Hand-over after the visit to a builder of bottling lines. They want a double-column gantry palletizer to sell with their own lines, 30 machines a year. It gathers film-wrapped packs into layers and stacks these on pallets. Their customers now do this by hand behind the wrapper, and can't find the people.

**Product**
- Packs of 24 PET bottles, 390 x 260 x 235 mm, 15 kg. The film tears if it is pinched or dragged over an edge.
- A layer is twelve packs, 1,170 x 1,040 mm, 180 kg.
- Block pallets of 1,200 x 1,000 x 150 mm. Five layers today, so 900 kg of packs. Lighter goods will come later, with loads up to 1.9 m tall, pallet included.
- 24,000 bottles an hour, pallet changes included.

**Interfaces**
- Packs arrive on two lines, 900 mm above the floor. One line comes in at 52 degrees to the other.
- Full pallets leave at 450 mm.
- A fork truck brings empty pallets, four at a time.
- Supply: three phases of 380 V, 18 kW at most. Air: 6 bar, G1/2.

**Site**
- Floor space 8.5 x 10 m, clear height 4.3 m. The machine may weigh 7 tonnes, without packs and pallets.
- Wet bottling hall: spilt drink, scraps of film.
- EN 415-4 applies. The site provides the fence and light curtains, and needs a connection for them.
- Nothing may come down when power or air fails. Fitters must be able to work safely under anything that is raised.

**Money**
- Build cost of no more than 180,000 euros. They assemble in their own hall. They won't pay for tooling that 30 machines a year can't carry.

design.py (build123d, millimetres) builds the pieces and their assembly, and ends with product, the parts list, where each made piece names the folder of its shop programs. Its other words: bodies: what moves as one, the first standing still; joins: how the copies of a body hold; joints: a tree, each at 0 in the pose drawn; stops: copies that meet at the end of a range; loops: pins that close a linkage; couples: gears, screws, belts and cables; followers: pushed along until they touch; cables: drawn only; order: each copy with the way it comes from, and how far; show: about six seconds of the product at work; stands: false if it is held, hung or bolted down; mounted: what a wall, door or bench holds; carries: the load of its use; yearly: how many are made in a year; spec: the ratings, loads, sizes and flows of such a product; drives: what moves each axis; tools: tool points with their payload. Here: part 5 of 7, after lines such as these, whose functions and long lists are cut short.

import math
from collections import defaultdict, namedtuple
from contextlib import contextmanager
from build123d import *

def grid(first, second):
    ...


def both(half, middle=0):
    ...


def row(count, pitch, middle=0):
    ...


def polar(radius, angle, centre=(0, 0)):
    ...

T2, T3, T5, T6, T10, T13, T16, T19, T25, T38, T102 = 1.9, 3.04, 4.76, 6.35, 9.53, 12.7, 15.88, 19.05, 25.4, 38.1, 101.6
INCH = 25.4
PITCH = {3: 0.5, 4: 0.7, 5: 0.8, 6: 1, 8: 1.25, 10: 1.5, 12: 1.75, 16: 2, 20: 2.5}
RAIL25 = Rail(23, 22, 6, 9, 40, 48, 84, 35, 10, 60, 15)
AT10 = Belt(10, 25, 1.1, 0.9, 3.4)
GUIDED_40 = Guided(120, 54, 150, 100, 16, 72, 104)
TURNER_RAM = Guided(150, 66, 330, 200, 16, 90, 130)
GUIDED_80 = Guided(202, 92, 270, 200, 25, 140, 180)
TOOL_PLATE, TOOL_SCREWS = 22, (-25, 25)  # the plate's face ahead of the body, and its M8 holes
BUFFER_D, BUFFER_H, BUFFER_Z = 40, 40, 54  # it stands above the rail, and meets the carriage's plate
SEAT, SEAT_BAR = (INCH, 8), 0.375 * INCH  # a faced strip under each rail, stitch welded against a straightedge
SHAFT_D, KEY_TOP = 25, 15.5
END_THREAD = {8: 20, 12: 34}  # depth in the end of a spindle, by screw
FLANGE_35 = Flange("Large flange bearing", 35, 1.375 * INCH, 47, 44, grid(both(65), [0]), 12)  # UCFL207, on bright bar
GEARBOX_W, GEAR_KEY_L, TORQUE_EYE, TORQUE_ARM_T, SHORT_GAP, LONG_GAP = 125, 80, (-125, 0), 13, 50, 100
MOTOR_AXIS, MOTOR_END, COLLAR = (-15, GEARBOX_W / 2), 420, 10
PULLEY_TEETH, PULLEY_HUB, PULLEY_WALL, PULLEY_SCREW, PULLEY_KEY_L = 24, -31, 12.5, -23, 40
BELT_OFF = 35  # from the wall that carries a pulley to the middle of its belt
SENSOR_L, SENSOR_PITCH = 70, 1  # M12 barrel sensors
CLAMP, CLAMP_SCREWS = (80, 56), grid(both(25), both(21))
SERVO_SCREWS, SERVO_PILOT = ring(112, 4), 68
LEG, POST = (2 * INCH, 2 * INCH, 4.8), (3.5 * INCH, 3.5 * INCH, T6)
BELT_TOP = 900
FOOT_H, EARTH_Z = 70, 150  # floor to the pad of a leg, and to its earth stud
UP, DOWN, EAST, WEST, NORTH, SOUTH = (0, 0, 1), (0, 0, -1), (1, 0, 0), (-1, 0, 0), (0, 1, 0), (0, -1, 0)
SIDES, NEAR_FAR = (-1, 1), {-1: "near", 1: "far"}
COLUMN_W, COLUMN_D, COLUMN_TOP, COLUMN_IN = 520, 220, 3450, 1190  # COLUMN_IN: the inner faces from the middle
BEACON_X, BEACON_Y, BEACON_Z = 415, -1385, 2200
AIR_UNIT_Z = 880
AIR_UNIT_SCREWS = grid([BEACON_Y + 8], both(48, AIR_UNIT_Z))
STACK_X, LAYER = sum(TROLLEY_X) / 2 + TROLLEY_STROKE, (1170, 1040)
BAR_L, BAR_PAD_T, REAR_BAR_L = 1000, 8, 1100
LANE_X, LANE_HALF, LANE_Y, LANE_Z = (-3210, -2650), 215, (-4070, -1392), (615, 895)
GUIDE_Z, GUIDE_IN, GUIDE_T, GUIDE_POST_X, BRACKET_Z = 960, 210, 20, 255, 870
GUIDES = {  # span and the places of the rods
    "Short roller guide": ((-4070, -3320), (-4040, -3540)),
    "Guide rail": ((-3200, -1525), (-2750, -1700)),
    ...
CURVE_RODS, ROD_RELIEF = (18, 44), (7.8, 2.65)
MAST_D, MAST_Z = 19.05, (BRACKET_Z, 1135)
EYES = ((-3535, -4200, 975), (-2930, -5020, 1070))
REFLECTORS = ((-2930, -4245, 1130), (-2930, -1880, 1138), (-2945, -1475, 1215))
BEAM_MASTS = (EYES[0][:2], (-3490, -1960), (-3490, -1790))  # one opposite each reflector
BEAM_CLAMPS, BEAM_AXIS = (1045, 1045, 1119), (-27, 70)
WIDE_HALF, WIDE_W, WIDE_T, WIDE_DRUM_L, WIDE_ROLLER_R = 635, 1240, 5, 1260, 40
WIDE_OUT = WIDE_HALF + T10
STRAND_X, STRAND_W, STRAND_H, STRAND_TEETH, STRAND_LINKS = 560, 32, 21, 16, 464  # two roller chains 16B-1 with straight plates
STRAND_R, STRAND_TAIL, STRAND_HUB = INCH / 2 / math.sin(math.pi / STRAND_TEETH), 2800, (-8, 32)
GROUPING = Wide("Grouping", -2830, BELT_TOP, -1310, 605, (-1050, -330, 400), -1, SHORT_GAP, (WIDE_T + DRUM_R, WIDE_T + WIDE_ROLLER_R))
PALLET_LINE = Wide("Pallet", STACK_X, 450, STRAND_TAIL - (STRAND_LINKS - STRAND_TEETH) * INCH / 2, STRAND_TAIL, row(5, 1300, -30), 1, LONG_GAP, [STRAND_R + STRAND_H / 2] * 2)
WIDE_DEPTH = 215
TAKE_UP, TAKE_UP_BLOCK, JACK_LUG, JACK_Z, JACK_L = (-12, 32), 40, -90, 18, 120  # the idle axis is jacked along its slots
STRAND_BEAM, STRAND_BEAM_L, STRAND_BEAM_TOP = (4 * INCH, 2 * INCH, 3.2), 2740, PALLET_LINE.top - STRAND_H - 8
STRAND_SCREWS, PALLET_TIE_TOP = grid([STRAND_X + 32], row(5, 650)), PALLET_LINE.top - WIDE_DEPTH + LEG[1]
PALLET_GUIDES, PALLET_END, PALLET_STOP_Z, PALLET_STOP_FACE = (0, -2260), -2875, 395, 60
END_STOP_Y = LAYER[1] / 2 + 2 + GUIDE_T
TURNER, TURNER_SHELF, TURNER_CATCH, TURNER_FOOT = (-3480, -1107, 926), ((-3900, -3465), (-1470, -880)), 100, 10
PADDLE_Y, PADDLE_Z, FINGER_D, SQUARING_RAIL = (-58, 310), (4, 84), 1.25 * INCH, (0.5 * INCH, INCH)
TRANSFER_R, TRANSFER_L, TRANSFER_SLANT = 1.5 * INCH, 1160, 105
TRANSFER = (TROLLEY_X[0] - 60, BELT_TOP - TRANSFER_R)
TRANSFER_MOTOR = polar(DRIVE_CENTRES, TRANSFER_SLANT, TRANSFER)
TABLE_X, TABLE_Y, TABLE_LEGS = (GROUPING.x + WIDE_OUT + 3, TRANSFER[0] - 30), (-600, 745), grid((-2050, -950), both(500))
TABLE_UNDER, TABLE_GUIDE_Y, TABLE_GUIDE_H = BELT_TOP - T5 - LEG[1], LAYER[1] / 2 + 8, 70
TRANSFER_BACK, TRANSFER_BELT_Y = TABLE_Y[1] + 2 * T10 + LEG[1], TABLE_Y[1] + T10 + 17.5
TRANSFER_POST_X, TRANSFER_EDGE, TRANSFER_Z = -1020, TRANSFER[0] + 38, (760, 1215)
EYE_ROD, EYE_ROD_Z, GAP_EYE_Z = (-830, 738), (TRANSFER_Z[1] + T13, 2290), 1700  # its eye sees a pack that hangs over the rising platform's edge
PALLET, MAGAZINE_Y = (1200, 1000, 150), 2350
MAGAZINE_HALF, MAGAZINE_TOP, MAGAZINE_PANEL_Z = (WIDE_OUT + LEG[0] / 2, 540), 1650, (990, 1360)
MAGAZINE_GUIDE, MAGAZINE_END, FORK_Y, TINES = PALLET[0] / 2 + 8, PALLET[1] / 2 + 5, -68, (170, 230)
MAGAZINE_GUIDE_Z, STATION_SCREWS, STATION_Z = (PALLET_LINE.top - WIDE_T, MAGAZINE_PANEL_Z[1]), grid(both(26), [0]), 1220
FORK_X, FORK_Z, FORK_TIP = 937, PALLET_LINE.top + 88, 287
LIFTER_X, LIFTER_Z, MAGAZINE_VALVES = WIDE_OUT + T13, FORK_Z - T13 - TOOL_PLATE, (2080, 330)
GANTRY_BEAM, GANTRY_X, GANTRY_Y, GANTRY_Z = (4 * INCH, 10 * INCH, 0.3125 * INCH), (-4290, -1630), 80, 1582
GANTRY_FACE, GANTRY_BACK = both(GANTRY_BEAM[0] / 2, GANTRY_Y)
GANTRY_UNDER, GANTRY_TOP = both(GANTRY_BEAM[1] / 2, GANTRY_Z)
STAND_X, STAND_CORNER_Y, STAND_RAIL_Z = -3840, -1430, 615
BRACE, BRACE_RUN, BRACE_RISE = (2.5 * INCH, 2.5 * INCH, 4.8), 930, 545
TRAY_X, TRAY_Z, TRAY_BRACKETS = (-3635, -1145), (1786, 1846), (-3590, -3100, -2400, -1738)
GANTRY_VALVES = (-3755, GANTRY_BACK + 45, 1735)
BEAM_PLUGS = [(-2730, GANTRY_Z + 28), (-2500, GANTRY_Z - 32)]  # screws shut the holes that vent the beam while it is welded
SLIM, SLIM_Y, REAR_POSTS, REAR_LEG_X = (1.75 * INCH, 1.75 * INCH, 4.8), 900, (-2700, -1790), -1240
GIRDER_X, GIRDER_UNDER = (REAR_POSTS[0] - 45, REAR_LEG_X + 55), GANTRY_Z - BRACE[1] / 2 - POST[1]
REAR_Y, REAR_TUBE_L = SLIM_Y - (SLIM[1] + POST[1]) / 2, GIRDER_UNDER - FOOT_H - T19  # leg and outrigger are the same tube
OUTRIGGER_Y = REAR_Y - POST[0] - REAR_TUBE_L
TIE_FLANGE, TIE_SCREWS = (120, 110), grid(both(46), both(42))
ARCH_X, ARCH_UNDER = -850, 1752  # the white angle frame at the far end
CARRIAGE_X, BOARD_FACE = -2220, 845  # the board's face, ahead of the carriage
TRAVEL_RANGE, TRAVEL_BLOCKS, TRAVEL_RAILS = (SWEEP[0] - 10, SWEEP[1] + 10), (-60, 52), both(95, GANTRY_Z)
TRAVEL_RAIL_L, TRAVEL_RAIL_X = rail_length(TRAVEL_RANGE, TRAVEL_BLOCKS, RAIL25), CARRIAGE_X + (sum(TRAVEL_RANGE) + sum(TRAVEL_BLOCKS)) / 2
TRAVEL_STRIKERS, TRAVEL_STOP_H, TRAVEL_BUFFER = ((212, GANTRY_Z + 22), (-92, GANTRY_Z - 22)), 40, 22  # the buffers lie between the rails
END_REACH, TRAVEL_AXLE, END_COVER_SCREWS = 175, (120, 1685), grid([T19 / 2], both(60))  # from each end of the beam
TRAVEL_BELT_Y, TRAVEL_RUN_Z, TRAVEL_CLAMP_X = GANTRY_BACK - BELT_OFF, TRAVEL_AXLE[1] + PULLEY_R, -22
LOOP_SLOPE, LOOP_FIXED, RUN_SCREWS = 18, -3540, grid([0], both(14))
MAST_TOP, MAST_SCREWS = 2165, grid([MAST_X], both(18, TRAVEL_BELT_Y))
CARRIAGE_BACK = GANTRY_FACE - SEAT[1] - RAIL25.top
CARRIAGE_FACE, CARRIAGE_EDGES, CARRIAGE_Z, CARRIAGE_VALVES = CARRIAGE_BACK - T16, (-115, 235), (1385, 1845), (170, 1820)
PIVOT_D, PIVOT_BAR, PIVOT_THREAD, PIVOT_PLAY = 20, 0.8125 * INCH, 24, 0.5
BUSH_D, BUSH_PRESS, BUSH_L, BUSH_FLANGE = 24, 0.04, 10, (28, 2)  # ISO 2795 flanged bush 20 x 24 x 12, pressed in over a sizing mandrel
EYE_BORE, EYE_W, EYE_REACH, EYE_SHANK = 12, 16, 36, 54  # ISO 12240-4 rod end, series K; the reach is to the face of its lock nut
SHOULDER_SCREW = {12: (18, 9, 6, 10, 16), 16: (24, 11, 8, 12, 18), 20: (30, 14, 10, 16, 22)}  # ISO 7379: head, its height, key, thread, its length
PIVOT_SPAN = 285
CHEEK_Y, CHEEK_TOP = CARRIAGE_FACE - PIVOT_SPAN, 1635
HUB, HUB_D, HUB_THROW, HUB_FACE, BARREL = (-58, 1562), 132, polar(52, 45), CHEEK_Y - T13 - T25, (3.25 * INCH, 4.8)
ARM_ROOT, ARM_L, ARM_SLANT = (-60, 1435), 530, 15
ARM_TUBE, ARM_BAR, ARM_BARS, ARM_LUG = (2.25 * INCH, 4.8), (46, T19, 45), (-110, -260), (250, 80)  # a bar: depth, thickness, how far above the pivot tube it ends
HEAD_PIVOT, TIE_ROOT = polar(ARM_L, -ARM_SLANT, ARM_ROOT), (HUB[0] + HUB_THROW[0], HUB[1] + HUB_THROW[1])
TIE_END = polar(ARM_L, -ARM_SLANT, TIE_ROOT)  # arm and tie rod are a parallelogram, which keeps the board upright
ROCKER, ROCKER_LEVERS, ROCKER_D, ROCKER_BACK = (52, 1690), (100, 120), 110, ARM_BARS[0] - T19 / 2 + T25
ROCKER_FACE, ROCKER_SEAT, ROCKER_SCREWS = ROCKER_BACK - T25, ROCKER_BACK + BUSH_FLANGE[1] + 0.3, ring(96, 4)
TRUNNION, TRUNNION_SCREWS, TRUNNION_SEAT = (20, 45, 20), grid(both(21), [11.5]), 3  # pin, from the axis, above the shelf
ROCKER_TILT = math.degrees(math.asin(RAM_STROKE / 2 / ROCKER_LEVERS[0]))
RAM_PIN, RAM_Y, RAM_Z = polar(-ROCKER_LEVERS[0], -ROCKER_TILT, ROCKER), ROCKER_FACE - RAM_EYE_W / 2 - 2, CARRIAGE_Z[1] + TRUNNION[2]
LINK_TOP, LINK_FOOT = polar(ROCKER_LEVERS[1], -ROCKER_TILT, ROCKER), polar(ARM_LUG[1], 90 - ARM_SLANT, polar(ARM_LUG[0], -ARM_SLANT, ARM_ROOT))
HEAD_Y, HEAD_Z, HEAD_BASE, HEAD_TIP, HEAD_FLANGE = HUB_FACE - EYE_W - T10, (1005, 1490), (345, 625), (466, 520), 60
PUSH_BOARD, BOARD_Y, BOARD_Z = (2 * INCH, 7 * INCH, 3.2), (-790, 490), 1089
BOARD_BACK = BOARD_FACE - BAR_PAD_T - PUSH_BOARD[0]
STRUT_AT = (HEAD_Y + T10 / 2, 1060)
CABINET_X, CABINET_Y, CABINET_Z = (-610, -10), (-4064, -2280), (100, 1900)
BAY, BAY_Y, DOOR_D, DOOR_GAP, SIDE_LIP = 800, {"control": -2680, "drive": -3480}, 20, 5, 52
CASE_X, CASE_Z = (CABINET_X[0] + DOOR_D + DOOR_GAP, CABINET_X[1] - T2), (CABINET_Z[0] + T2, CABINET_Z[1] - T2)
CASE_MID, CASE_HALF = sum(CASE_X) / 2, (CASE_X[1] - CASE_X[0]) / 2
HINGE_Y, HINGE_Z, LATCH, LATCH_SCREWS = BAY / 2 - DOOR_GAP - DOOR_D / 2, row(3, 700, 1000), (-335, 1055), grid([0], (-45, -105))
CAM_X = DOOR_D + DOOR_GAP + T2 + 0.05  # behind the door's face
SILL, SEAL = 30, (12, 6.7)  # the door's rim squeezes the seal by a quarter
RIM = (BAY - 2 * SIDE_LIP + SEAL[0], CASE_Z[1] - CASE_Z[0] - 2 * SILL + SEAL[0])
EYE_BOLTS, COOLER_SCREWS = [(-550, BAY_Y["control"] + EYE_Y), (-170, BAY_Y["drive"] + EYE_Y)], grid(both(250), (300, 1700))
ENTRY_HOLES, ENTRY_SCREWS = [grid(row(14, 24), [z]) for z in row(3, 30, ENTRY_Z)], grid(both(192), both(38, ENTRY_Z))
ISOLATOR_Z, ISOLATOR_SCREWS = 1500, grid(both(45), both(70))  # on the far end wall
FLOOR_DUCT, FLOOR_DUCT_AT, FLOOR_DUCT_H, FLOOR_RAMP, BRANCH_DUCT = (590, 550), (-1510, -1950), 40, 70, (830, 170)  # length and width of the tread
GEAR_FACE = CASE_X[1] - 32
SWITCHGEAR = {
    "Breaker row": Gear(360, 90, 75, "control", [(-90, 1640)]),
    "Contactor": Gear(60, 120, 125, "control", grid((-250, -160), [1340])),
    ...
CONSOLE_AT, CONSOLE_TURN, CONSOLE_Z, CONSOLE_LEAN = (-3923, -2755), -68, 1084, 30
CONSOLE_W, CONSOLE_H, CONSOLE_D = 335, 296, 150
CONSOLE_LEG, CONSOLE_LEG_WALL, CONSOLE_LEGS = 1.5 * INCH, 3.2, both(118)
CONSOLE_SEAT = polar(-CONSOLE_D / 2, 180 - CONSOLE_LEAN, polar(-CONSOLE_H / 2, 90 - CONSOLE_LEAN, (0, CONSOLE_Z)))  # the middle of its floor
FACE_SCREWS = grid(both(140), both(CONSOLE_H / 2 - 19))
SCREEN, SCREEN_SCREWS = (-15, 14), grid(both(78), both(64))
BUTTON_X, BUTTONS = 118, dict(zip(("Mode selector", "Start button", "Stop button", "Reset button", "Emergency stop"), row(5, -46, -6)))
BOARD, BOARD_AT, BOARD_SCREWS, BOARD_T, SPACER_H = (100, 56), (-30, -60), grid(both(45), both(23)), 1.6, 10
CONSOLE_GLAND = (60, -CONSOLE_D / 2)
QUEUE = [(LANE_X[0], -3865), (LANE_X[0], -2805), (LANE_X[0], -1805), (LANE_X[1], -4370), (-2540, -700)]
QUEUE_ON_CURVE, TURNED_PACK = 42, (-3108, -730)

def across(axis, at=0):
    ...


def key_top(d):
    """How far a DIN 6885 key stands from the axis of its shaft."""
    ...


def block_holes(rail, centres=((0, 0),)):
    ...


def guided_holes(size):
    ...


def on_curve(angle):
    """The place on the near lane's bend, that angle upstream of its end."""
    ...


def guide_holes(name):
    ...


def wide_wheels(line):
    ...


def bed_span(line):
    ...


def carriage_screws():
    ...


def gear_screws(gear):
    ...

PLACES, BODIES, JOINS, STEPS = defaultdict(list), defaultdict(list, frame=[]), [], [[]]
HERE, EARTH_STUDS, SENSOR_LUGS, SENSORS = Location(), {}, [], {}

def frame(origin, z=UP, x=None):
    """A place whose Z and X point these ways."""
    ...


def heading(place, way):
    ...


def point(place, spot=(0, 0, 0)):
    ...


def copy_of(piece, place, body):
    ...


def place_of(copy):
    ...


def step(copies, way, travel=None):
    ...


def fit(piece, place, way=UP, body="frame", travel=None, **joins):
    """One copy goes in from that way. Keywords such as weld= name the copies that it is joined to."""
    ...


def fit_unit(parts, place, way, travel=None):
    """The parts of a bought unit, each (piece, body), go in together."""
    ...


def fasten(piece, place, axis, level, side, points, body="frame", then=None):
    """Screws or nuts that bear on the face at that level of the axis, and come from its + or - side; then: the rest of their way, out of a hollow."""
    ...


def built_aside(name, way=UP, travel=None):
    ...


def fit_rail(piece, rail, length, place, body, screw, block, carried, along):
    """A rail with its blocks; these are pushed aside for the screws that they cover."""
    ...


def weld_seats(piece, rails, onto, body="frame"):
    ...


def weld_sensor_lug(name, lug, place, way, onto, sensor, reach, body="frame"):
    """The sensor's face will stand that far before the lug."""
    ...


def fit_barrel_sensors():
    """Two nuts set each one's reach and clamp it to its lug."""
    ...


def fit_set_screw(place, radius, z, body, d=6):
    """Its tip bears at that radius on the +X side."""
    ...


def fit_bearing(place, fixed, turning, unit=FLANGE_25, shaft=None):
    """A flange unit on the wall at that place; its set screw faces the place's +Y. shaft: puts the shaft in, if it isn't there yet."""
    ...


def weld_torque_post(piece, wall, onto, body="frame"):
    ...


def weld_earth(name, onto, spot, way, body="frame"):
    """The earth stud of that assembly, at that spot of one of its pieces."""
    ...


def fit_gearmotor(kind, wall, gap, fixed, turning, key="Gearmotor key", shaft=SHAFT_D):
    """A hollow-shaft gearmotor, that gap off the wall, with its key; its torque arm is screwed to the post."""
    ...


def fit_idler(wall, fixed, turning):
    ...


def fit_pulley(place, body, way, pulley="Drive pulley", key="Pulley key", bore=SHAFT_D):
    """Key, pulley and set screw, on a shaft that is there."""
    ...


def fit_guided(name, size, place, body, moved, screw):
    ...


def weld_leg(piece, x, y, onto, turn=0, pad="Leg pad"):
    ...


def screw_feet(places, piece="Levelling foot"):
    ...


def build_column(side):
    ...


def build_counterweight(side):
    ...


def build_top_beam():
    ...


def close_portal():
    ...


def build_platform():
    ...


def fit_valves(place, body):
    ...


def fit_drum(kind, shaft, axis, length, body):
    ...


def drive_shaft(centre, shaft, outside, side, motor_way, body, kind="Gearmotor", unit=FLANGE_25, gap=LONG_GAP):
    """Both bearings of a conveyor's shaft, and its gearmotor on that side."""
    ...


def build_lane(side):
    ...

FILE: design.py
def fit_sensors():
    def clamp_on(piece, spot, turn, clamp=0):
        fit(piece, Pos(spot) * Rot(0, 0, turn), travel=250)
        fit_set_screw(Pos(spot) * Rot(0, 0, turn + 180), MAST_D / 2, clamp, "frame")

    for spot in EYES:
        clamp_on("Photo eye", spot, 0)
    for (x, y), z, disc in zip(BEAM_MASTS, BEAM_CLAMPS, REFLECTORS):
        clamp_on("Reflector", disc, -70, -100)
        clamp_on("Beam switch", (x, y, z), round(math.degrees(math.atan2(disc[1] - y - BEAM_AXIS[0], disc[0] - x))))


def take_up(line, side):
    """On the outside of a side plate, at the idle axis, with X the way that tightens."""
    return frame((line.x + side * WIDE_OUT, *wide_wheels(line)[1]), (side, 0, 0), NORTH)


def weld_wide_frame(line, sides):
    """sides: for each y, the two side plates there."""
    ties, feet = [], []
    for y in line.ties:
        ties.append(fit("Wide tie", Pos(line.x, y, line.top - WIDE_DEPTH + LEG[1] / 2), DOWN, weld=sides(y)))
        feet += [weld_leg(line.name + " leg", x, y, ties[-1]) for x in both(WIDE_HALF - 35, line.x)]
    for side, plate in zip(SIDES, sides(line.roller)):
        fit("Jack lug", take_up(line, side), (side, 0, 0), weld=plate)
    wall = frame((line.x + line.motor_side * WIDE_OUT, *wide_wheels(line)[0]), (line.motor_side, 0, 0), SOUTH)
    weld_torque_post("Long torque post" if line.gap == LONG_GAP else "Short torque post", wall, sides(line.drum)[line.motor_side > 0])
    weld_earth(line.name.lower(), line.name + " leg-1", (-LEG[0] / 2, 0, EARTH_Z), WEST)
    return ties, feet


def fit_take_up(line):
    for side in SIDES:
        wall = take_up(line, side)
        fit("Take-up block", wall, (side, 0, 0))
        fasten("Cap screw M12x65", wall, "Z", INCH, 1, [(0, 0)])
        fasten("Jack nut", wall, "X", JACK_LUG, -1, [(0, JACK_Z)])
        fasten("Jack screw", wall, "X", -TAKE_UP_BLOCK / 2 - JACK_L, -1, [(0, JACK_Z)])


def build_grouping_belt():
    centre, (drum, roller), (start, end), turner = Pos(GROUPING.x, 0, 0), wide_wheels(GROUPING), bed_span(GROUPING), Pos(TURNER)
    with built_aside("grouping belt", NORTH, 700):
        sides = [fit("Grouping side", Pos(x, 0, 0)) for x in both(WIDE_HALF + T10 / 2, GROUPING.x)]
        ties, feet = weld_wide_frame(GROUPING, lambda y: sides)
        for y in row(len(ties), (end - start) / len(ties), (start + end) / 2):
            fit("Grouping bed", centre * Pos(0, y, BELT_TOP - WIDE_T), weld=sides)
        fit("End stop", Pos(GROUPING.x, END_STOP_Y, 0), weld=sides)
        fit("Turner shelf", HERE, weld=fit("Shelf riser", Pos(GROUPING.x - WIDE_HALF - T10 / 2, 0, 0), weld=sides[0]))
        screw_feet(feet)
        fit_drum("Wide", "Wide drum shaft", centre * frame((0, *drum), WEST, SOUTH), WIDE_DRUM_L, "grouping drum")
        fit_unit([("Wide roller spindle", "frame"), ("Wide roller shell", "grouping roller")], centre * frame((0, *roller), EAST), UP, 120)
        fit_take_up(GROUPING)
        drive_shaft(centre, drum, WIDE_OUT, GROUPING.motor_side, SOUTH, "grouping drum", gap=GROUPING.gap)
        fit("Grouping belt", centre, "threaded")
        span, screws = GUIDES["Rear roller guide"]
        fit("Rear roller guide", frame((sum(span) / 2, END_STOP_Y - GUIDE_T, GUIDE_Z), DOWN, NORTH))
        fasten("Cap screw M10x25", HERE, "Y", END_STOP_Y + T13, 1, grid(screws, [GUIDE_Z]))
    fit_unit([("Long cylinder body", "frame"), ("Long cylinder rods", "pack turner")], turner, UP)
    fasten("Cap screw M8x20", turner, "Z", TURNER_FOOT, 1, guided_holes(TURNER_RAM))
    with built_aside("turner paddle", EAST, 60):
        paddle, face = fit("Turner paddle", turner, body="pack turner"), TOOL_PLATE + T5
        fit("Squaring rail", turner * Pos(face, 0, 60), EAST, "pack turner", weld=paddle)
        fit("Turner post", turner * Pos(face + SQUARING_RAIL[0] - FINGER_D / 2, PADDLE_Y[0] - FINGER_D / 2), SOUTH, "pack turner", weld=paddle)
    fasten("Button screw M8x16", turner, "X", face, 1, grid(TOOL_SCREWS, [TURNER_RAM.height / 2]), "pack turner")


def build_table():
    on_roller = lambda y, toward=SOUTH: frame((TRANSFER[0], y, TRANSFER[1]), toward, UP)
    on_shaft = lambda y, toward=SOUTH, x=UP: frame((TRANSFER_MOTOR[0], y, TRANSFER_MOTOR[1]), toward, x)
    with built_aside("forming table"):
        top, feet = fit("Table top", HERE), []
        for x in row(4, (TABLE_LEGS[-1][0] - TABLE_LEGS[0][0]) / 3, (TABLE_LEGS[-1][0] + TABLE_LEGS[0][0]) / 2):
            bearer = fit("Table bearer", Pos(x, 0, TABLE_UNDER + LEG[1] / 2), DOWN, weld=top)
            feet += [weld_leg("Table leg", *spot, bearer) for spot in TABLE_LEGS if abs(spot[0] - x) < 1]
        for turn in (0, 180):
            fit("Table guide", Pos(0, 0, BELT_TOP + TABLE_GUIDE_H / 2) * Rot(turn, 0, 0), weld=top)
        fit("Roller cheek", Pos(0, TABLE_Y[0] - T10 / 2, 0), SOUTH, weld=top)
        cheek = fit("Transfer cheek", Pos(0, TABLE_Y[1] + T10 / 2, 0), NORTH, weld=top)
        feet.append(weld_leg("Table leg", TRANSFER_POST_X, TABLE_Y[1] + T10 + LEG[1] / 2, cheek))
        back = fit("Transfer cheek", Pos(0, TRANSFER_BACK - T10 / 2, 0), NORTH, weld="Table leg-5")
        bridge = fit("Lane mast bracket", Pos(EYE_ROD[0], TABLE_Y[1] - 21, EYE_ROD_Z[0] - BRACKET_Z) * Rot(0, 0, 90), weld=[cheek, back])
        fit("Eye rod", Pos(*EYE_ROD), weld=bridge)
        weld_torque_post("Short torque post", on_shaft(TABLE_Y[1]), cheek)
        weld_earth("table", "Table leg-3", (-LEG[0] / 2, 0, EARTH_Z), WEST)
        screw_feet(feet)
        with built_aside("transfer roller", EAST):
            shaft = fit("Roller shaft", on_roller(0), body="transfer roller")
            shell = fit("Transfer roller", on_roller(0), SOUTH, "transfer roller", 1400)
            for side in SIDES:
                fit("Roller disc", on_roller(side * (TRANSFER_L / 2 - 6)), (0, side, 0), "transfer roller", 400, weld=[shaft, shell])
            fit_pulley(on_roller(TRANSFER_BELT_Y), "transfer roller", NORTH)
        fit("Drive pulley", on_shaft(TRANSFER_BELT_Y), UP, "transfer shaft", 150)
        with built_aside("transfer shaft", SOUTH, 200):
            fit("Transfer shaft", on_shaft(TABLE_Y[1]), body="transfer shaft")
            fit("Pulley key", on_shaft(TRANSFER_BELT_Y + 9), UP, "transfer shaft")
        fit_set_screw(on_shaft(TRANSFER_BELT_Y), KEY_TOP, PULLEY_SCREW, "transfer shaft")
        for toward, roller_y, shaft_y in ((SOUTH, TABLE_Y[0] - T10, TABLE_Y[1]), (NORTH, TRANSFER_BACK, TRANSFER_BACK)):
            fit_bearing(on_roller(roller_y, toward), "frame", "transfer roller")
            fit_bearing(on_shaft(shaft_y, toward, (-toward[1], 0, 0)), "frame", "transfer shaft")
        fit("Drive belt", on_roller(TRANSFER_BELT_Y) * Rot(0, 0, TRANSFER_SLANT - 90), "threaded")
        fit_gearmotor("Gearmotor", on_shaft(TABLE_Y[1]), SHORT_GAP, "frame", "transfer shaft")
    eye = Pos(*EYE_ROD, GAP_EYE_Z) * Rot(0, 0, -90)
    fit("Photo eye", eye, travel=700)
    fit_set_screw(eye * Rot(0, 0, 180), MAST_D / 2, 0, "frame")


def weld_magazine(plates):
    centre, guides = Pos(STACK_X, MAGAZINE_Y, 0), Pos(STACK_X, MAGAZINE_Y, sum(MAGAZINE_GUIDE_Z) / 2)
    posts = {(i, j): fit("Magazine post", centre * Pos(i * MAGAZINE_HALF[0], j * MAGAZINE_HALF[1], 0), (i, 0, 0), weld=plates[i > 0]) for i, j in grid(SIDES, SIDES)}
    front = [posts[i, -1] for i in SIDES]
    ends = [fit("Magazine end panel", centre * Pos(0, -MAGAZINE_END, z), SOUTH, weld=front) for z in (0, MAGAZINE_PANEL_Z[0] - MAGAZINE_PANEL_Z[1])]
    fit("Magazine rail", centre * Pos(0, -MAGAZINE_HALF[1], MAGAZINE_TOP - LEG[1] / 2), weld=front)
    for s, plate in zip(SIDES, plates):
        panel = fit("Magazine side panel", centre * Rot(0, 0, 90 * s) * Pos(0, 20 - MAGAZINE_HALF[0], 0), (s, 0, 0), weld=[posts[s, j] for j in SIDES])
        fit("Front magazine guide", guides * Rot(180, 90 - 90 * s, 0), (-s, 0, 0), weld=[panel, *ends])
        fit("Rear magazine guide", guides * Rot(0, 90 - 90 * s, 0), (-s, 0, 0), weld=[plate, panel, posts[s, 1]])


def fit_pallet_chains():
    (drive, tail), unit = wide_wheels(PALLET_LINE), FLANGE_35
    on_axis = lambda wheel, side, x=STRAND_X: frame((STACK_X + side * x, *wheel), (-side, 0, 0), SOUTH)
    with built_aside("pallet shaft", DOWN, 300):
        fit("Pallet shaft", on_axis(drive, -1, 0), body="pallet shaft")
        for side in SIDES:
            fit("Sprocket key", on_axis(drive, side) * Pos(0, 0, sum(STRAND_HUB) / 2), SOUTH, "pallet shaft")
            fit("Pallet sprocket", on_axis(drive, side), (side, 0, 0), "pallet shaft", 350)
            fit_set_screw(on_axis(drive, side), key_top(unit.bore), 20, "pallet shaft")
    drive_shaft(Pos(STACK_X, 0, 0), drive, WIDE_OUT, PALLET_LINE.motor_side, SOUTH, "pallet shaft", "Pallet gearmotor", unit, PALLET_LINE.gap)
    with built_aside("tail axle", NORTH, 300):
        fit("Tail axle", on_axis(tail, -1, 0))
        for side, name in zip(SIDES, ("left", "right")):
            fit_unit([("Idler sprocket inner ring", "frame"), ("Idler sprocket", name + " chain idler")], on_axis(tail, side), (side, 0, 0), 150)
            fit_set_screw(on_axis(tail, side), unit.shaft / 2, 20, "frame")
    fit_take_up(PALLET_LINE)
    for x in both(STRAND_X, STACK_X):
        fit("Pallet chain", Pos(x, 0, 0), "threaded")


def build_pallet_line():
    seam, edge = PALLET_LINE.ties[2], PALLET_LINE.top - WIDE_T
    facing = lambda side, y, z=0: Pos(STACK_X, y, z) * Rot(0, 0, 90 - 90 * side)
    halves = {name: facing(side, MAGAZINE_Y + FORK_Y) for name, side in zip(("left", "right"), SIDES)}
    lifter, fork = frame((LIFTER_X, 0, LIFTER_Z), EAST, UP), frame((FORK_X, 0, FORK_Z), UP, WEST)
    stop_y, tracks = -PALLET[1] / 2 - PALLET_STOP_FACE, grid(SIDES, both(STRAND_BEAM_L / 2, seam))
    stop = frame((STACK_X, stop_y, PALLET_STOP_Z), NORTH, UP)
    with built_aside("pallet conveyor", NORTH, 4500):
        first = [fit("Pallet drive side", Pos(x, 0, 0)) for x in both(WIDE_HALF + T10 / 2, STACK_X)]
        second = [fit("Pallet tail side", Pos(x, 0, 0), weld=plate) for x, plate in zip(both(WIDE_HALF + T10 / 2, STACK_X), first)]
        sides = lambda y: first if y < seam else second
        ties, feet = weld_wide_frame(PALLET_LINE, sides)
        props = {}
        for side, (y, tie) in grid(SIDES, list(zip(PALLET_LINE.ties, ties))):
            props[side, y] = fit("Beam prop", facing(side, y) * Pos(WIDE_HALF - LEG[0] / 2, 0, 0), weld=tie)
            fit("Chain skid", facing(side, y, PALLET_TIE_TOP) * Pos(STRAND_X, 0, 0), weld=tie)
        for side, y in tracks:
            under = [props[side, at] for at in PALLET_LINE.ties if abs(at - y) <= STRAND_BEAM_L / 2]
            fit("Chain beam", facing(side, y, STRAND_BEAM_TOP - STRAND_BEAM[1] / 2) * Pos(WIDE_HALF - STRAND_BEAM[0] / 2, 0, 0), weld=[sides(y)[side > 0], *under])
        guides = {(side, y): fit("Pallet guide", facing(side, y, edge), weld=sides(y)[side > 0]) for side, y in grid(SIDES, PALLET_GUIDES)}
        fit("Wide tie", Pos(STACK_X, PALLET_END - LEG[0] / 2, edge + T25 + LEG[1] / 2), weld=[guides[side, PALLET_GUIDES[1]] for side in SIDES])  # the end stop
        fit("Stop plate", stop, NORTH, weld=fit("Wide tie", Pos(STACK_X, stop_y - T13 - LEG[0] / 2, PALLET_TIE_TOP - LEG[1] / 2), DOWN, weld=first))
        for name, y, tie in zip(("exit", "stack", "magazine"), PALLET_LINE.ties[::2], ties[::2]):
            weld_sensor_lug(name, "Eye lug", frame((STACK_X, y + 48, PALLET_TIE_TOP + T6), UP, SOUTH), UP, tie, "Barrel eye", 30)  # it looks up at the middle stringer
        weld_magazine(second)
        for half, plate in zip(halves.values(), second):
            fit("Lifter plate", half * lifter, heading(half, EAST), weld=plate)
        screw_feet(feet)
        for side, y in tracks:
            fit("Chain guide", facing(side, y, STRAND_BEAM_TOP))
            fasten("Button screw M6x20", facing(side, y, STRAND_BEAM_TOP), "Z", 16, 1, STRAND_SCREWS)
        fit_pallet_chains()
        fit_barrel_sensors()
    for name, half in halves.items():
        outward = heading(half, EAST)
        fit_valves(frame((STACK_X + outward[0] * WIDE_OUT, *MAGAZINE_VALVES), outward), "frame")
        fit_guided("Lifter cylinder", GUIDED_80, half * lifter, "frame", name + " lifter", "Cap screw M8x100")
        fit("Fork shelf", half * fork, body=name + " lifter")
        fasten("Cap screw M8x25", half * lifter, "X", TOOL_PLATE + T13, 1, grid(TOOL_SCREWS, [GUIDED_80.height / 2]), name + " lifter")
        fit_guided("Guided cylinder", GUIDED_40, half * fork, name + " lifter", name + " fork", "Cap screw M8x65")
        fit("Pallet fork", half * fork, UP, name + " fork")
        fasten("Cap screw M8x20", half * fork, "X", TOOL_PLATE + T6, 1, grid(TOOL_SCREWS, [GUIDED_40.height / 2]), name + " fork")
    fit_guided("Guided cylinder", GUIDED_40, stop, "frame", "pallet stop", "Cap screw M8x65")
    fit("Pallet stop", stop, body="pallet stop")
    fasten("Cap screw M8x25", stop, "X", TOOL_PLATE + T13, 1, grid(TOOL_SCREWS, [GUIDED_40.height / 2]), "pallet stop")
    station = frame((STACK_X + MAGAZINE_HALF[0] - 20 + T5, MAGAZINE_Y, STATION_Z), EAST)
    fit("Stop station", station, EAST)
    fasten("Button screw M5x12", station, "Z", -T5, -1, STATION_SCREWS)


def beam_ends():
    return [Pos(x, GANTRY_FACE, GANTRY_Z) * Rot(0, turn, 0) for x, turn in zip(GANTRY_X, (180, 0))]


def travel_idler_wall():
    return frame((GANTRY_X[0] - TRAVEL_AXLE[0], GANTRY_FACE + T19 + T13, TRAVEL_AXLE[1]), NORTH)


def build_gantry_frame():
    rails = [frame((TRAVEL_RAIL_X, GANTRY_FACE - SEAT[1], z), SOUTH) for z in TRAVEL_RAILS]
    stops = [frame((CARRIAGE_X + limit + x + side * BUFFER_H, GANTRY_FACE, z), SOUTH, (-side, 0, 0)) for side, limit, (x, z) in zip(SIDES, TRAVEL_RANGE, TRAVEL_STRIKERS)]
    with built_aside("gantry frame", [(0, 0, 20), (-130, 0, 0), (0, -480, 0), (0, 0, 1400)]):
        beam = fit("Gantry beam", Pos(0, GANTRY_Y, GANTRY_Z))
        feet = [weld_leg("Gantry leg", STAND_X, GANTRY_Y, beam, pad="Post pad")]
        rail = fit("Stand rail", Pos(STAND_X, 0, STAND_RAIL_Z), SOUTH, weld="Gantry leg-1")
        feet.append(weld_leg("Corner leg", STAND_X, STAND_CORNER_Y, rail, pad="Post pad"))
        fit("Post cap", Pos(STAND_X, STAND_CORNER_Y, STAND_RAIL_Z + POST[0] / 2), weld="Corner leg-1")
        brace = frame((STAND_X, GANTRY_Y - POST[0] / 2 - BRACE_RUN, STAND_RAIL_Z + POST[0] / 2), (0, BRACE_RUN, BRACE_RISE), (0, BRACE_RISE, -BRACE_RUN))
        fit("Stand brace", brace, WEST, weld=[rail, "Gantry leg-1"])
        fit("Stand cross rail", Pos(0, STAND_CORNER_Y, STAND_RAIL_Z), EAST, weld="Corner leg-1")
        fit("Gantry gusset", Pos(STAND_X + POST[0] / 2, GANTRY_Y - 25, GANTRY_UNDER), SOUTH, weld=[beam, "Gantry leg-1"])
        noses = [fit("Beam nose", end, heading(end, EAST), weld=beam) for end in beam_ends()]
        fit("Idler pad", travel_idler_wall() * Pos(0, 0, -T13), NORTH, weld=noses[0])
        fit("Travel motor plate", Pos(GANTRY_X[1], GANTRY_BACK, 0), NORTH, weld=beam)
        fit("Chain tray", Pos(0, TRAVEL_BELT_Y, 0), weld=[fit("Tray bracket", Pos(x, GANTRY_BACK, 0), NORTH, weld=beam) for x in TRAY_BRACKETS])
        fit("Valve bracket", Pos(GANTRY_VALVES), NORTH, weld=beam)
        weld_seats("Travel seat", rails, [beam, *noses])
        for stop, onto in zip(stops, (beam, noses[1])):
            fit("Tapped lug", stop, SOUTH, weld=onto)
        screw_feet(feet, "Machine foot")
        fasten("Button screw M8x16", HERE, "Y", GANTRY_FACE, -1, BEAM_PLUGS)
        for place in rails:
            fit_rail("Travel rail", RAIL25, TRAVEL_RAIL_L, place, "frame", "Cap screw M6x20", "Rail block", "carriage", [x + CARRIAGE_X - TRAVEL_RAIL_X for x in TRAVEL_BLOCKS])
        for stop in stops:
            fit("Buffer", stop * frame((0, 0, TRAVEL_BUFFER), EAST), heading(stop, EAST), travel=20)
    fit_valves(Pos(GANTRY_VALVES), "frame")


def build_rear_frame():
    flanges = [Pos(x, GANTRY_BACK, GANTRY_Z) for x in REAR_POSTS]
    with built_aside("rear frame", NORTH, travel=1700):
        girder = fit("Rear girder", Pos(0, REAR_Y, GIRDER_UNDER + POST[1] / 2))
        feet = [weld_leg("Rear tube", REAR_LEG_X, REAR_Y, girder, pad="Post pad"), *(weld_leg("Rear post", x, SLIM_Y, girder, pad="Post pad") for x in REAR_POSTS)]
        fit("Rear gusset", Pos(REAR_LEG_X - POST[0] / 2, REAR_Y, GIRDER_UNDER), SOUTH, weld=[girder, "Rear tube-1"])
        outrigger = fit("Rear tube", frame((REAR_LEG_X, REAR_Y - POST[0] / 2 - GIRDER_UNDER, STAND_RAIL_Z), NORTH), SOUTH, weld="Rear tube-1")
        feet.append(weld_leg("Corner leg", REAR_LEG_X, OUTRIGGER_Y, outrigger, pad="Post pad"))
        fit("Post cap", Pos(REAR_LEG_X, OUTRIGGER_Y, STAND_RAIL_Z + POST[0] / 2), weld="Corner leg-2")
        weld_earth("gantry", "Corner leg-2", (-POST[0] / 2, 0, EARTH_Z), WEST)
        for x, flange in zip(REAR_POSTS, flanges):
            fit("Tie flange", flange, SOUTH, weld=fit("Rear tie", Pos(x, 0, GANTRY_Z), weld=girder))
        arch = fit("Arch beam", Pos(0, SLIM_Y, ARCH_UNDER + SLIM[1] / 2), weld="Rear post-2")
        feet.append(weld_leg("Rear post", ARCH_X, SLIM_Y, arch, pad="Post pad"))
        screw_feet(feet, "Machine foot")
    for flange in flanges:
        fasten("Cap screw M8x20", flange, "Y", T10, 1, TIE_SCREWS)


def fit_servo(place, fixed, turning, pulley_way):
    """place: the plate's outer face, with Z toward the pulley."""
    pulley = place * Pos(0, 0, T13 + BELT_OFF)
    fit("Drive pulley", pulley, pulley_way, turning, 150)
    fit_unit([("Belt servo case", fixed), ("Belt servo shaft", turning)], place, heading(place, DOWN))
    fasten("Cap screw M6x20", place, "Z", -10, -1, SERVO_SCREWS, fixed)
    fit_set_screw(pulley, KEY_TOP, PULLEY_SCREW, turning)


def pivot(spot, y, slant=0, toward=SOUTH):
    """A place on a pivot of the gantry's linkage, with its X slanting down by that angle."""
    x, z = polar(1, -slant)
    return frame((CARRIAGE_X + spot[0], y, spot[1]), toward, (x, 0, z))


def build_carriage():
    place, body = Pos(CARRIAGE_X, 0, 0), "carriage"
    clamp = place * Pos(TRAVEL_CLAMP_X, TRAVEL_BELT_Y, TRAVEL_RUN_Z)
    axles = [x + side * TRAVEL_AXLE[0] for side, x in zip(SIDES, GANTRY_X)]
    fit_servo(frame((axles[1], GANTRY_BACK + T13, TRAVEL_AXLE[1]), SOUTH, UP), "frame", "travel pulley", EAST)
    fit_idler(travel_idler_wall(), "frame", "travel idler")
    fit("Travel belt", frame((axles[0], TRAVEL_BELT_Y, TRAVEL_AXLE[1]), NORTH), "threaded")
    for end in beam_ends():
        fit("Pulley cover", end, heading(end, EAST))
        fasten("Button screw M6x12", end, "X", END_REACH + T3, 1, END_COVER_SCREWS)
    with built_aside("carriage", SOUTH, 250):
        plate = fit("Carriage plate", place, body=body)
        barrel = fit("Carriage barrel", pivot(HUB, CARRIAGE_FACE), SOUTH, body, weld=plate)
        wall = fit("Carriage wall", place, WEST, body, weld=[plate, fit("Carriage cheek", place, SOUTH, body, weld=barrel)])
        fit("Ram shelf", place * Pos(RAM_PIN[0], RAM_Y, CARRIAGE_Z[1]), UP, body, weld=[plate, wall])
        fit("Carriage clamp arm", clamp * Pos(0, 0, AT10.back), NORTH, body, weld=plate)
        fit("Chain mast", place, NORTH, body, weld=plate)
        for side, (x, z) in zip(SIDES, TRAVEL_STRIKERS):
            fit("Tapped lug", place * frame((x, CARRIAGE_BACK, z), NORTH, (side, 0, 0)), NORTH, body, weld=plate)
    fasten("Cap screw M6x25", place, "Y", CARRIAGE_FACE, -1, carriage_screws(), body)
    fit("Tapped belt clamp", clamp * Pos(0, 0, -AT10.land - T10), NORTH, body)
    fasten("Button screw M6x20", clamp, "Z", AT10.back + T10, 1, CLAMP_SCREWS, body, (0, 200, 0))
    run = Pos(LOOP_FIXED, TRAVEL_BELT_Y, TRAY_Z[0] + T3)
    fit("Gantry chain run", run)
    fasten("Button screw M5x8", run, "Z", 3, 1, RUN_SCREWS)
    fit("Gantry drag chain", place * Pos(0, TRAVEL_BELT_Y, 0), [(60, 0, 0), (0, 0, 200)], body)
    fasten("Cap screw M6x20", place, "Z", MAST_TOP, 1, MAST_SCREWS, body)
    fit_valves(pivot(CARRIAGE_VALVES, CARRIAGE_FACE, -90), body)


def build_arm():
    place, body = Pos(CARRIAGE_X, 0, 0), "arm"
    root, tip = pivot(ARM_ROOT, CHEEK_Y + PIVOT_SPAN / 2), pivot(HEAD_PIVOT, HEAD_Y + T10 + PIVOT_SPAN / 2)
    with built_aside("arm", DOWN, 120):
        tubes, plugs = [fit("Pivot tube", root, body=body)], []
        bars = [fit(piece, pivot(ARM_ROOT, y, ARM_SLANT), EAST, body, weld=tubes) for piece, y in zip(("Lifting bar", "Arm bar"), ARM_BARS)]
        tubes.append(fit("Pivot tube", tip, SOUTH, body, 400, weld=bars))
        for (tube_name, middle), side in grid(list(zip(tubes, (root, tip))), SIDES):
            end = middle * frame((0, 0, side * (PIVOT_SPAN / 2 - BUSH_FLANGE[1] - PIVOT_PLAY)), (0, 0, side))
            plugs.append((end, fit("Tube plug", end, heading(end, UP), body, weld=tube_name)))
        for end, plug in plugs:
            fit("Pivot bush", end, heading(end, UP), body, press=plug)
        for middle, onto in ((root, "carriage"), (tip, "head")):
            fit("Pivot spindle", middle, SOUTH, onto, 400)
    for side, y in zip(SIDES, (CHEEK_Y - T13, CARRIAGE_BACK)):
        fasten("Cap screw M12x30", place, "Y", y, side, [ARM_ROOT], "carriage")


def fit_link(piece, body, ends, y, pins):
    """A bar with two rod ends in the plane y. pins: for each end, the body that takes its shoulder screw and the side that this comes from."""
    first, second = (Vector(CARRIAGE_X + x, y, z) for x, z in ends)
    way = (second - first).normalized()
    with built_aside(body, SOUTH if pins[0][1] == pins[1][1] else UP):
        fit(piece, frame((first + second) / 2, tuple(way), NORTH), body=body)
        for spot, inward in ((first, way), (second, -way)):
            fit("Rod end", frame(spot, SOUTH, tuple(inward)), tuple(-inward), body, 40)
    for end, (onto, side) in zip(ends, pins):
        fasten("Shoulder screw 12x16", Pos(CARRIAGE_X, 0, 0), "Y", y - side * EYE_W / 2, side, [end], onto)


def build_lift():
    place, seat = Pos(CARRIAGE_X, 0, 0), pivot(ROCKER, CARRIAGE_FACE)
    ram = place * Pos(RAM_PIN[0], RAM_Y, RAM_Z)
    with built_aside("rocker post", SOUTH):
        fit("Rocker post", seat, SOUTH, "carriage", weld=fit("Rocker flange", seat, body="carriage"))
    fasten("Cap screw M8x25", seat, "Z", T13, 1, ROCKER_SCREWS, "carriage")
    with built_aside("rocker", SOUTH):
        rocker = fit("Rocker", pivot(ROCKER, ROCKER_BACK, ROCKER_TILT), body="rocker")
        for y, toward in ((ROCKER_BACK, NORTH), (ROCKER_FACE, SOUTH)):
            fit("Pivot bush", pivot(ROCKER, y, toward=toward), toward, "rocker", press=rocker)
    fasten("Shoulder screw 20x30", place, "Y", ROCKER_SEAT, -1, [ROCKER], "carriage")
    blocks = [ram * Rot(0, 0, turn) * Pos(0, TRUNNION[1] + PIVOT_PLAY, 0) for turn in (0, 180)]
    with built_aside("lift cylinder", UP, 200):
        fit_unit([("Lift cylinder body", "lift cylinder"), ("Lift cylinder rod", "lift rod")], ram, UP)
        for block in blocks:
            fit("Trunnion block", block, heading(block, NORTH), "carriage")
    for block in blocks:
        fasten("Cap screw M10x35", block, "Z", TRUNNION_SEAT, 1, TRUNNION_SCREWS, "carriage")
    fasten("Shoulder screw 16x25", place, "Y", ROCKER_FACE, -1, [RAM_PIN], "rocker")
    fit_link("Drop link", "drop link", (LINK_TOP, LINK_FOOT), ROCKER_FACE - EYE_W / 2, (("rocker", -1), ("arm", -1)))

def build_head():
    place, body = Pos(CARRIAGE_X, 0, 0), "head"
    pad, middle = place * Pos(BOARD_BACK, *STRUT_AT) * Rot(0, 0, 90), BOARD_BACK + PUSH_BOARD[0] / 2
    with built_aside("push board", EAST):
        board = fit("Push board", place * Pos(middle, 0, BOARD_Z), body=body)
        for side, y in zip(SIDES, BOARD_Y):
            fit("Board cap", place * Pos(middle, y - side * T3 / 2, BOARD_Z), (0, side, 0), body, weld=board)
        fit("Board hanger", place * Pos(0, HEAD_Y + T10 + PIVOT_SPAN, 0), WEST, body, weld=board)
        fit("Strut pad", pad, WEST, body, weld=board)
        fit("Bar pad", place * Pos(BOARD_FACE - BAR_PAD_T - T5 - TOOL_PLATE, -10, BOARD_Z + 36), EAST, body, glue=board)
    fasten("Cap screw M12x30", place, "Y", HEAD_Y + T10 + PIVOT_SPAN + T10, 1, [HEAD_PIVOT], body)
    with built_aside("head frame", SOUTH):
        sheet = fit("Head frame", place * Pos(0, HEAD_Y, 0), body=body)
        fit("Tie flange", pad * Pos(0, T13, 0), EAST, body, weld=fit("Head strut", place * Pos(0, HEAD_Y, 0), NORTH, body, weld=sheet))
    fasten("Cap screw M12x30", place, "Y", HEAD_Y - T5, -1, [HEAD_PIVOT], body)
    fasten("Cap screw M8x20", pad, "Y", T13 + T10, 1, TIE_SCREWS, body)
    fit("Pivot hub", pivot(HUB, CHEEK_Y - T13), SOUTH, "carriage")
    fasten("Cap screw M16x45", place, "Y", HUB_FACE, -1, [HUB], "carriage")
    fit_link("Tie rod", "tie rod", (TIE_ROOT, TIE_END), HUB_FACE - EYE_W / 2, (("carriage", -1), (body, 1)))


def build_cabinets():
    middle = sum(CABINET_Y) / 2
    wall = lambda y, toward: Pos(CASE_MID, y, 0) * Rot(0, 0, 90 - 90 * toward)
    with built_aside("cabinets"):
        rails = [fit("Plinth rail", Pos(CASE_MID, middle, 0) * Rot(0, 0, turn) * Pos(-CASE_HALF, 0, 0)) for turn in (0, 180)]
        for y, turn in zip(CABINET_Y, (90, -90)):
            fit("Plinth end", Pos(CASE_MID, y, 0) * Rot(0, 0, turn), weld=rails)
        for (side, rail), y in grid(list(zip(SIDES, rails)), both(BAY, middle)):
            fit("Floor lug", Pos(CASE_MID + side * CASE_HALF, y, 0) * Rot(0, 0, -90 * side), (side, 0, 0), weld=rail)
        floor = fit("Cabinet deck", Pos(0, 0, CABINET_Z[0]), weld=rails)
        walls = {(bay, s): fit("Cabinet end" if y + s * BAY / 2 == CABINET_Y[1] else "Cabinet partition", wall(y + s * BAY / 2, -s), weld=floor) for bay, y in BAY_Y.items() for s in SIDES}
        last = fit("Cabinet partition", wall(CABINET_Y[0], 1), weld=floor)
        filler = fit("Cabinet filler", Pos(CABINET_X[0], middle - BAY, 0), weld=floor)
        backs = [fit("Cabinet back", Pos(0, y, 0), EAST, weld=[floor, end]) for y, end in zip(both((CABINET_Y[1] - CABINET_Y[0]) / 4, middle), (last, walls["control", 1]))]
        for (bay, y), back in zip(BAY_Y.items(), backs[::-1]):
            weld_earth(bay, fit(bay.title() + " plate", Pos(0, y, 0), WEST, travel=700, weld=back), (GEAR_FACE, 300, 320), WEST)
        for (bay, y), (x, _) in zip(BAY_Y.items(), EYE_BOLTS):
            pair = [walls[bay, s] for s in SIDES]
            fit("Roof bar", Pos(x, y, CASE_Z[1]), weld=pair)
            for z in (CASE_Z[0] + SILL / 2, CASE_Z[1] - SILL / 2):
                fit("Cabinet sill", Pos(CASE_X[0], y, z), WEST, weld=pair)
        fit("Cabinet deck", Pos(0, 0, CASE_Z[1]), weld=[*walls.values(), last, filler, *backs])
    step([copy_of("Lifting eye", Pos(x, y, CABINET_Z[1]), "frame") for x, y in EYE_BOLTS], UP)
    fit("Cooling unit", wall(CABINET_Y[0], 1), SOUTH)
    for x, z in COOLER_SCREWS:
        step([copy_of("Button screw M8x16", frame((CASE_MID + x, CABINET_Y[0] + T2, z), NORTH), "frame")], [(0, 45, 0), (-x, 0, 0), (0, 400, 0), (-400, 0, 0)])
    fit("Cable entry", wall(CABINET_Y[1], 1), NORTH)
    fasten("Button screw M5x12", wall(CABINET_Y[1], 1), "Y", -T2, -1, ENTRY_SCREWS, then=(-600, -400, 0))
    switch, station = (frame((CASE_MID, CABINET_Y[1], z), NORTH) for z in (ISOLATOR_Z, STATION_Z))
    fit_unit([("Isolator", "frame"), ("Isolator handle", "main switch")], switch, NORTH)
    fasten("Button screw M5x12", switch, "Z", -T2, -1, ISOLATOR_SCREWS, then=(-600, -400, 0))
    fit("Stop station", station, NORTH)
    fasten("Button screw M5x12", station, "Z", -T2, -1, STATION_SCREWS, then=(-600, -400, 0))
    for name, gear in SWITCHGEAR.items():
        for y, z in gear.spots:
            place = Pos(GEAR_FACE, BAY_Y[gear.bay] + y, z)
            fit(name, place, WEST, travel=700)
            fasten("Button screw M5x8", place, "X", -3, -1, gear_screws(gear))
            STEPS[-1][-1]["travel"] = 700
    for bay, y in reversed(BAY_Y.items()):
        door, latch, face = bay + " door", bay + " latch", Pos(CABINET_X[0], y, 0)
        with built_aside(door, WEST):
            leaf, handle = fit("Cabinet door", face, body=door), face * Pos(0, *LATCH)
            for s in SIDES:
                fit("Door side rim", face * Pos(0, s * RIM[0] / 2, sum(CASE_Z) / 2), EAST, door, weld=leaf)
                fit("Door cross rim", face * Pos(0, 0, (sum(CASE_Z) + s * RIM[1]) / 2), EAST, door, weld=leaf)
            weld_earth(door, leaf, (T2, 200, 420), EAST, door)
            for z in HINGE_Z:
                fixed, moving = fit_unit([("Hinge pin leaf", "frame"), ("Hinge door leaf", door)], face * Pos(DOOR_D / 2, HINGE_Y, z), EAST)
                JOINS.extend([[fixed, walls[bay, 1], "weld"], [moving, leaf, "weld"]])
            fit_unit([("Handle dish", door), ("Handle lever", latch)], handle, WEST)
            fasten("Button screw M5x8", handle, "X", T2, 1, LATCH_SCREWS, door)
        fit("Latch cam", handle, [(130, 0, 0), (0, BAY + 200, 0), (-400, 0, 0)] if bay == "drive" else EAST, latch, 20)
        fasten("Button screw M5x8", handle, "X", CAM_X + T3, 1, [(0, 0)], latch)
    for bay, y in BAY_Y.items():
        fit("Door seal", Pos(CASE_X[0], y, sum(CASE_Z) / 2), "poured", glue=[walls[bay, s] for s in SIDES])
    fit("Air unit", Pos(COLUMN_W / 2, BEACON_Y, AIR_UNIT_Z), EAST)
    fasten("Button screw M6x12", HERE, "X", COLUMN_W / 2 + 3, 1, AIR_UNIT_SCREWS, then=(0, -100, 0))


def build_console():
    stand = Pos(*CONSOLE_AT) * Rot(0, 0, CONSOLE_TURN)
    box = stand * Pos(0, 0, CONSOLE_Z) * Rot(90 - CONSOLE_LEAN, 0, 0)
    front, back, board = heading(box, UP), heading(box, DOWN), box * Pos(*BOARD_AT, T3 - CONSOLE_D)
    with built_aside("console"):
        base = fit("Console base", stand * Pos(0, CONSOLE_SEAT[0], 0))
        shell = fit("Console shell", box, weld=[fit("Console leg", stand * Pos(x, CONSOLE_SEAT[0], 0), weld=base) for x in CONSOLE_LEGS])
        for side in SIDES:
            fit("Console side", box * Pos(side * (CONSOLE_W - T2) / 2, 0, 0), heading(box, (side, 0, 0)), weld=shell)
        for x, y in FACE_SCREWS:
            fit("Weld nut", box * Pos(x, y, -T2 - T3), [heading(box, (0, -y / 3, 0)), heading(box, (0, 0, 100))], weld=shell)
        fasten("Console gland", box, "Y", -CONSOLE_H / 2, -1, [CONSOLE_GLAND])
        fasten("Gland nut", box, "Y", T3 - CONSOLE_H / 2, 1, [CONSOLE_GLAND], then=heading(box, (0, 0, 200)))
    step([copy_of("Board spacer", board * Pos(x, y), "frame") for x, y in BOARD_SCREWS], front, 200)
    fit("Console board", board * Pos(0, 0, SPACER_H), front, travel=200)
    fasten("Cap screw M3x6", board, "Z", SPACER_H + BOARD_T, 1, BOARD_SCREWS)
    STEPS[-1][-1]["travel"] = 200
    with built_aside("console face", front):
        fit("Console face", box)
        fit("Touch screen", box * Pos(*SCREEN), front, glue=fit("Touch panel", box * Pos(*SCREEN), front))
        fasten("Button screw M5x8", box * Pos(*SCREEN), "Z", -T2, -1, SCREEN_SCREWS)
        for name, y in BUTTONS.items():
            fit(name, box * Pos(BUTTON_X, y), front)
            fit("Button nut", box * Pos(BUTTON_X, y), back)
    fasten("Button screw M5x8", box, "Z", 0, 1, FACE_SCREWS)


def cover_floor_cables():
    x, y = FLOOR_DUCT_AT
    for middle in row(3, FLOOR_DUCT[0], x):
        fit("Floor duct", Pos(middle, y, 0))
    fit("Branch duct", Pos(x, y + (FLOOR_DUCT[1] + BRANCH_DUCT[0]) / 2 + FLOOR_RAMP + 25, 0) * Rot(0, 0, 90))


def load_machine():
    under = ["Curved slat chain-1", "Green belt-1", "Green belt-1", "Straight slat chain-1", "Grouping belt-1"]
    for (x, y), belt in zip(QUEUE, under):
        fit("Pack", Pos(x, y, BELT_TOP), rests=belt)
    fit("Pack", Pos(LANE_X[0], 0, BELT_TOP) * on_curve(QUEUE_ON_CURVE), rests="Curved slat chain-1")
    fit("Pack", Pos(*TURNED_PACK, BELT_TOP) * Rot(0, 0, 90), rests="Grouping belt-1")
    below = ["Pallet chain-1", "Pallet chain-2"]
    pallet = fit("Pallet", Pos(STACK_X, 0, PALLET_LINE.top), travel=1200, rests=below)
    fit("Layer", Pos(STACK_X, 0, PALLET_LINE.top + PALLET[2]), travel=650, rests=pallet)
    for k in range(4):
        below = fit("Pallet", Pos(STACK_X, MAGAZINE_Y, PALLET_LINE.top + k * PALLET[2]), travel=1300, rests=below)
    fit("Layer", Pos(CARRIAGE_X + BOARD_FACE + LAYER[0] / 2, 0, BELT_TOP), [(0, 0, 90), (0, -60, 0), (0, 0, 200), (-70, 0, 0), (0, -450, 0), (0, 0, 2800)], "layer")


for column_side in SIDES:
    build_column(column_side)
    build_counterweight(column_side)
build_platform()
build_top_beam()
close_portal()
for lane_side in SIDES:
    build_lane(lane_side)
fit_sensors()
build_grouping_belt()
build_table()
build_pallet_line()
build_gantry_frame()
build_rear_frame()
build_carriage()
build_arm()
build_lift()
build_head()
build_cabinets()
build_console()
cover_floor_cables()
load_machine()


def copies(piece, shape):
    return [place * shape for place in PLACES[piece]]


# Terms of the product sheet

STEEL, SHEET, STAINLESS, C45 = "mild steel S235", "steel DC01", "stainless steel 304", "steel C45"
BLUE, NAVY, WHITE, GREY, DARK, PALE = "#2f66b5 paint", "#24477f paint", "#e6e5e1 paint", "#6c7478 paint", "#35383a paint", "#d9d9d8 paint"
BRUSHED, BRIGHT, SILVER, MOTOR_GREY = "brushed stainless steel", "bright steel", "anodised aluminium", "#5d707b paint"


def made(folder, material, finish, **more):
    return {"folder": folder, "material": material, "finish": finish, **more}


def bought(name, material, finish, grams, **more):
    return {"bought": name, "material": material, "finish": finish, "grams": grams, **more}


def tapped(d, axis, points, span, male=False, pitch=None):
    return [{"male": male, "d": d, "pitch": pitch or PITCH[d], "from": list(across(axis, span[0]).from_local_coords(p)), "to": list(across(axis, span[1]).from_local_coords(p))} for p in points]


def block_threads(rail):
    return tapped(rail.screw, "Z", block_holes(rail), (rail.top, rail.top - rail.deep))


def tool_threads(size):
    return tapped(8, "X", grid(TOOL_SCREWS, [size.height / 2]), (TOOL_PLATE, TOOL_PLATE - 14))


def collar_threads(bore):
    return [thread for side in SIDES for thread in tapped(6, "Y", [(0, -COLLAR / 2)], (side * (bore / 2 + 10), side * bore / 2))]


def shoulder_entry(d, length, grams):
    thread, stud = SHOULDER_SCREW[d][3:]
    return bought(f"shoulder screw ISO 7379 {d} x {length}, M{thread}, 12.9", "alloy steel 42CrMo4", "blackened steel", grams, threads=tapped(thread, "Z", [(0, 0)], (0, -stud), male=True))


def slide(name, on, moves, copy, axis, limits, **more):
    return {"name": name, "type": "slide", "on": on, "moves": moves, "at": point(place_of(copy)), "axis": list(axis), "range": list(limits), **more}


def spindle(name, on, copy, **more):
    """A hinge about the Z axis of that copy; the body that it moves has the same name."""
    return {"name": name, "type": "hinge", "on": on, "moves": name, "at": point(place_of(copy)), "axis": heading(place_of(copy), UP), **more}


def buffered(joint, limits, strikers, buffers):
    return [{"joint": joint, "at": at, "between": [striker, buffer]} for at, striker, buffer in zip(limits, strikers, buffers)]


def belted(follows, drive, between, belt):
    return {"follows": follows, "drive": drive, "between": list(between), "belt": belt}


def drive(joint, fixed, moving, rated, peak, speed, brake=False):
    return {"joint": joint, "by": [fixed, moving], "rated": rated, "peak": peak, "speed": speed, "brake": brake}


RAIL_25 = "profile rail and carriage 25, standard, cut to length, 26.5 kN"
CYLINDER_40 = "guided air cylinder 40 x 100, magnetic piston with reed switches, 754 N at 6 bar"

FLANGE_UNIT = "stainless two-bolt flange ball bearing unit 205, shaft 25, bolts 99 apart, sealed"
GEARMOTOR = "helical-bevel geared motor 380 V 0.75 kW 1400 rpm, gearbox 20:1, hollow shaft 25, spring brake 10 N m, encoder"
SERVO_GEARMOTOR = "servo gearmotor 380 V 1.8 kW 3000 rpm, bevel gearbox 10:1, hollow shaft 25, spring brake 9 N m, absolute encoder"
BELT_SERVO = "servo motor 380 V 1 kW 3.2 N m 4000 rpm with planetary gearbox 15:1, brake 3.2 N m, absolute encoder"
IDLER = "toothed idler AT10, 24 teeth, two sealed ball bearings on an eccentric hub for an M12 screw"

RAIL_35 = "profile rail and carriage 35, standard, cut to length, 49.5 kN"
PILLOW = "self-aligning plummer ball bearing unit 212, shaft 60, bolts 184 apart, 52 kN"
HOIST_GEARMOTOR = "servo gearmotor 380 V 5.5 kW 35 N m 1500 rpm, parallel-shaft gearbox 22:1, hollow shaft 60, spring brake 55 N m, multi-turn encoder"
RETURN_IDLER = "toothed idler AT20, 44 teeth, two sealed ball bearings on an eccentric spindle"
LIMIT_SWITCH = "overtravel limit switch with sprung roller lever, trips at 5 degrees, 24 V 3 A"
BEACON = "signal tower 60, three LED tiers, 24 V 5 W"

TURNER_CYLINDER = "tie-rod air cylinder 50 x 200 with feet and a two-rod guide, magnetic piston with three reed switches, rod lock, 1178 N at 6 bar"
AT10_BELT = "timing belt AT10, 25 wide, steel cords, spliced in place"

def spindle_threads(half, screw=8):
    return [thread for side in SIDES for thread in tapped(screw, "Z", [(0, 0)], (side * half, side * (half - END_THREAD[screw])))]


def guide_entry(name):
    length = GUIDES[name][0][1] - GUIDES[name][0][0]
    return bought(f"beaded side guide 52 x 20, {length} long, with steel M10 inserts", "acetal", "black plastic", round(1.1 * length), threads=tapped(10, "X", guide_holes(name), (GUIDE_T, GUIDE_T - 15)))


def curve_threads(side):
    ends = lambda angle: [point(on_curve(angle), (side * (GUIDE_IN + GUIDE_T - depth), 0, GUIDE_Z)) for depth in (0, T13)]
    return [{"male": False, "d": 10, "pitch": PITCH[10], "from": ends(angle)[0], "to": ends(angle)[1]} for angle in CURVE_RODS]


LANES, BELT_ROLLERS = ((1, "near"), (2, "far")), ((2, "nose"), (1, "tail"), (0, "snub"))
LANE_ROLLER = "conveyor roller 50 x 430 with tracking collars, sealed ball bearings, spindle tapped M8"
TAIL_ROLLER = "grooved idler drum 128 x 200 for slat chain, sealed ball bearings, spindle tapped M8"
LARGE_FLANGE_UNIT = "two-bolt flange ball bearing unit 207, shaft 35, bolts 130 apart, sealed"
IDLER_SPROCKET = "idler sprocket 16B-1, 16 hardened teeth, on a sealed ball bearing, shaft 35"
SENSOR_THREAD = tapped(12, "Z", [(0, 0)], (0, 8 - SENSOR_L), male=True, pitch=SENSOR_PITCH)

WIDE_ROLLER = "conveyor roller 80 x 1270 with tracking collars, sealed ball bearings, spindle tapped M12"
PALLET_GEARMOTOR = "helical-bevel geared motor 380 V 0.75 kW 1400 rpm, gearbox 47:1, hollow shaft 35, spring brake 10 N m, encoder"
CYLINDER_80 = "guided air cylinder 80 x 200, magnetic piston with three reed switches, rod lock, 3016 N at 6 bar"

LIGHT = "#a9adb2 paint"
LIFT_CYLINDER = "profile air cylinder 63 x 80 with front trunnions, rod eye, rod lock, magnetic piston and position sensor, 1870 N at 6 bar"
MAIN_SWITCH = "enclosed main switch with fuses, three poles, 380 V 40 A, padlockable detented handle"

DOOR_HINGE, DOOR_HANDLE = "concealed weld-on enclosure hinge, opens 120 degrees", "enclosure swing handle with lock, turns 135 degrees, brass inserts"
TOUCH_PANEL = "touch panel 5.7 inch, 24 V 8 W, fieldbus"


def button_entry(name, finish, grams):
    return bought(name + ", 22 mm mounting, 24 V 3 A", "PA6", finish, grams, threads=tapped(22, "Z", [(0, 0)], (0, -16), male=True, pitch=1))

# Cables and air tubes

_ = None  # in a route: this coordinate stays
MAINS, POWER, SERVO, FEEDBACK, MOTOR = (16, "black rubber"), (14, "#e2711d rubber"), (10, "black rubber"), (8, "#2e7d4a rubber"), (12, "black rubber")
BUS, SIGNAL, WIRE, EARTH = (9, "black rubber"), (5, "black rubber"), (2, "dark blue plastic"), (4, "#9bc21c plastic")
AIR_MAIN, AIR, AIR_FINE = ((d, "#1c62e0 plastic") for d in (10, 8, 4))
ON_FLOOR, COVERED_Y, CABLES = 8.5, FLOOR_DUCT_AT[1] + FLOOR_DUCT[1] / 2 - 18, []
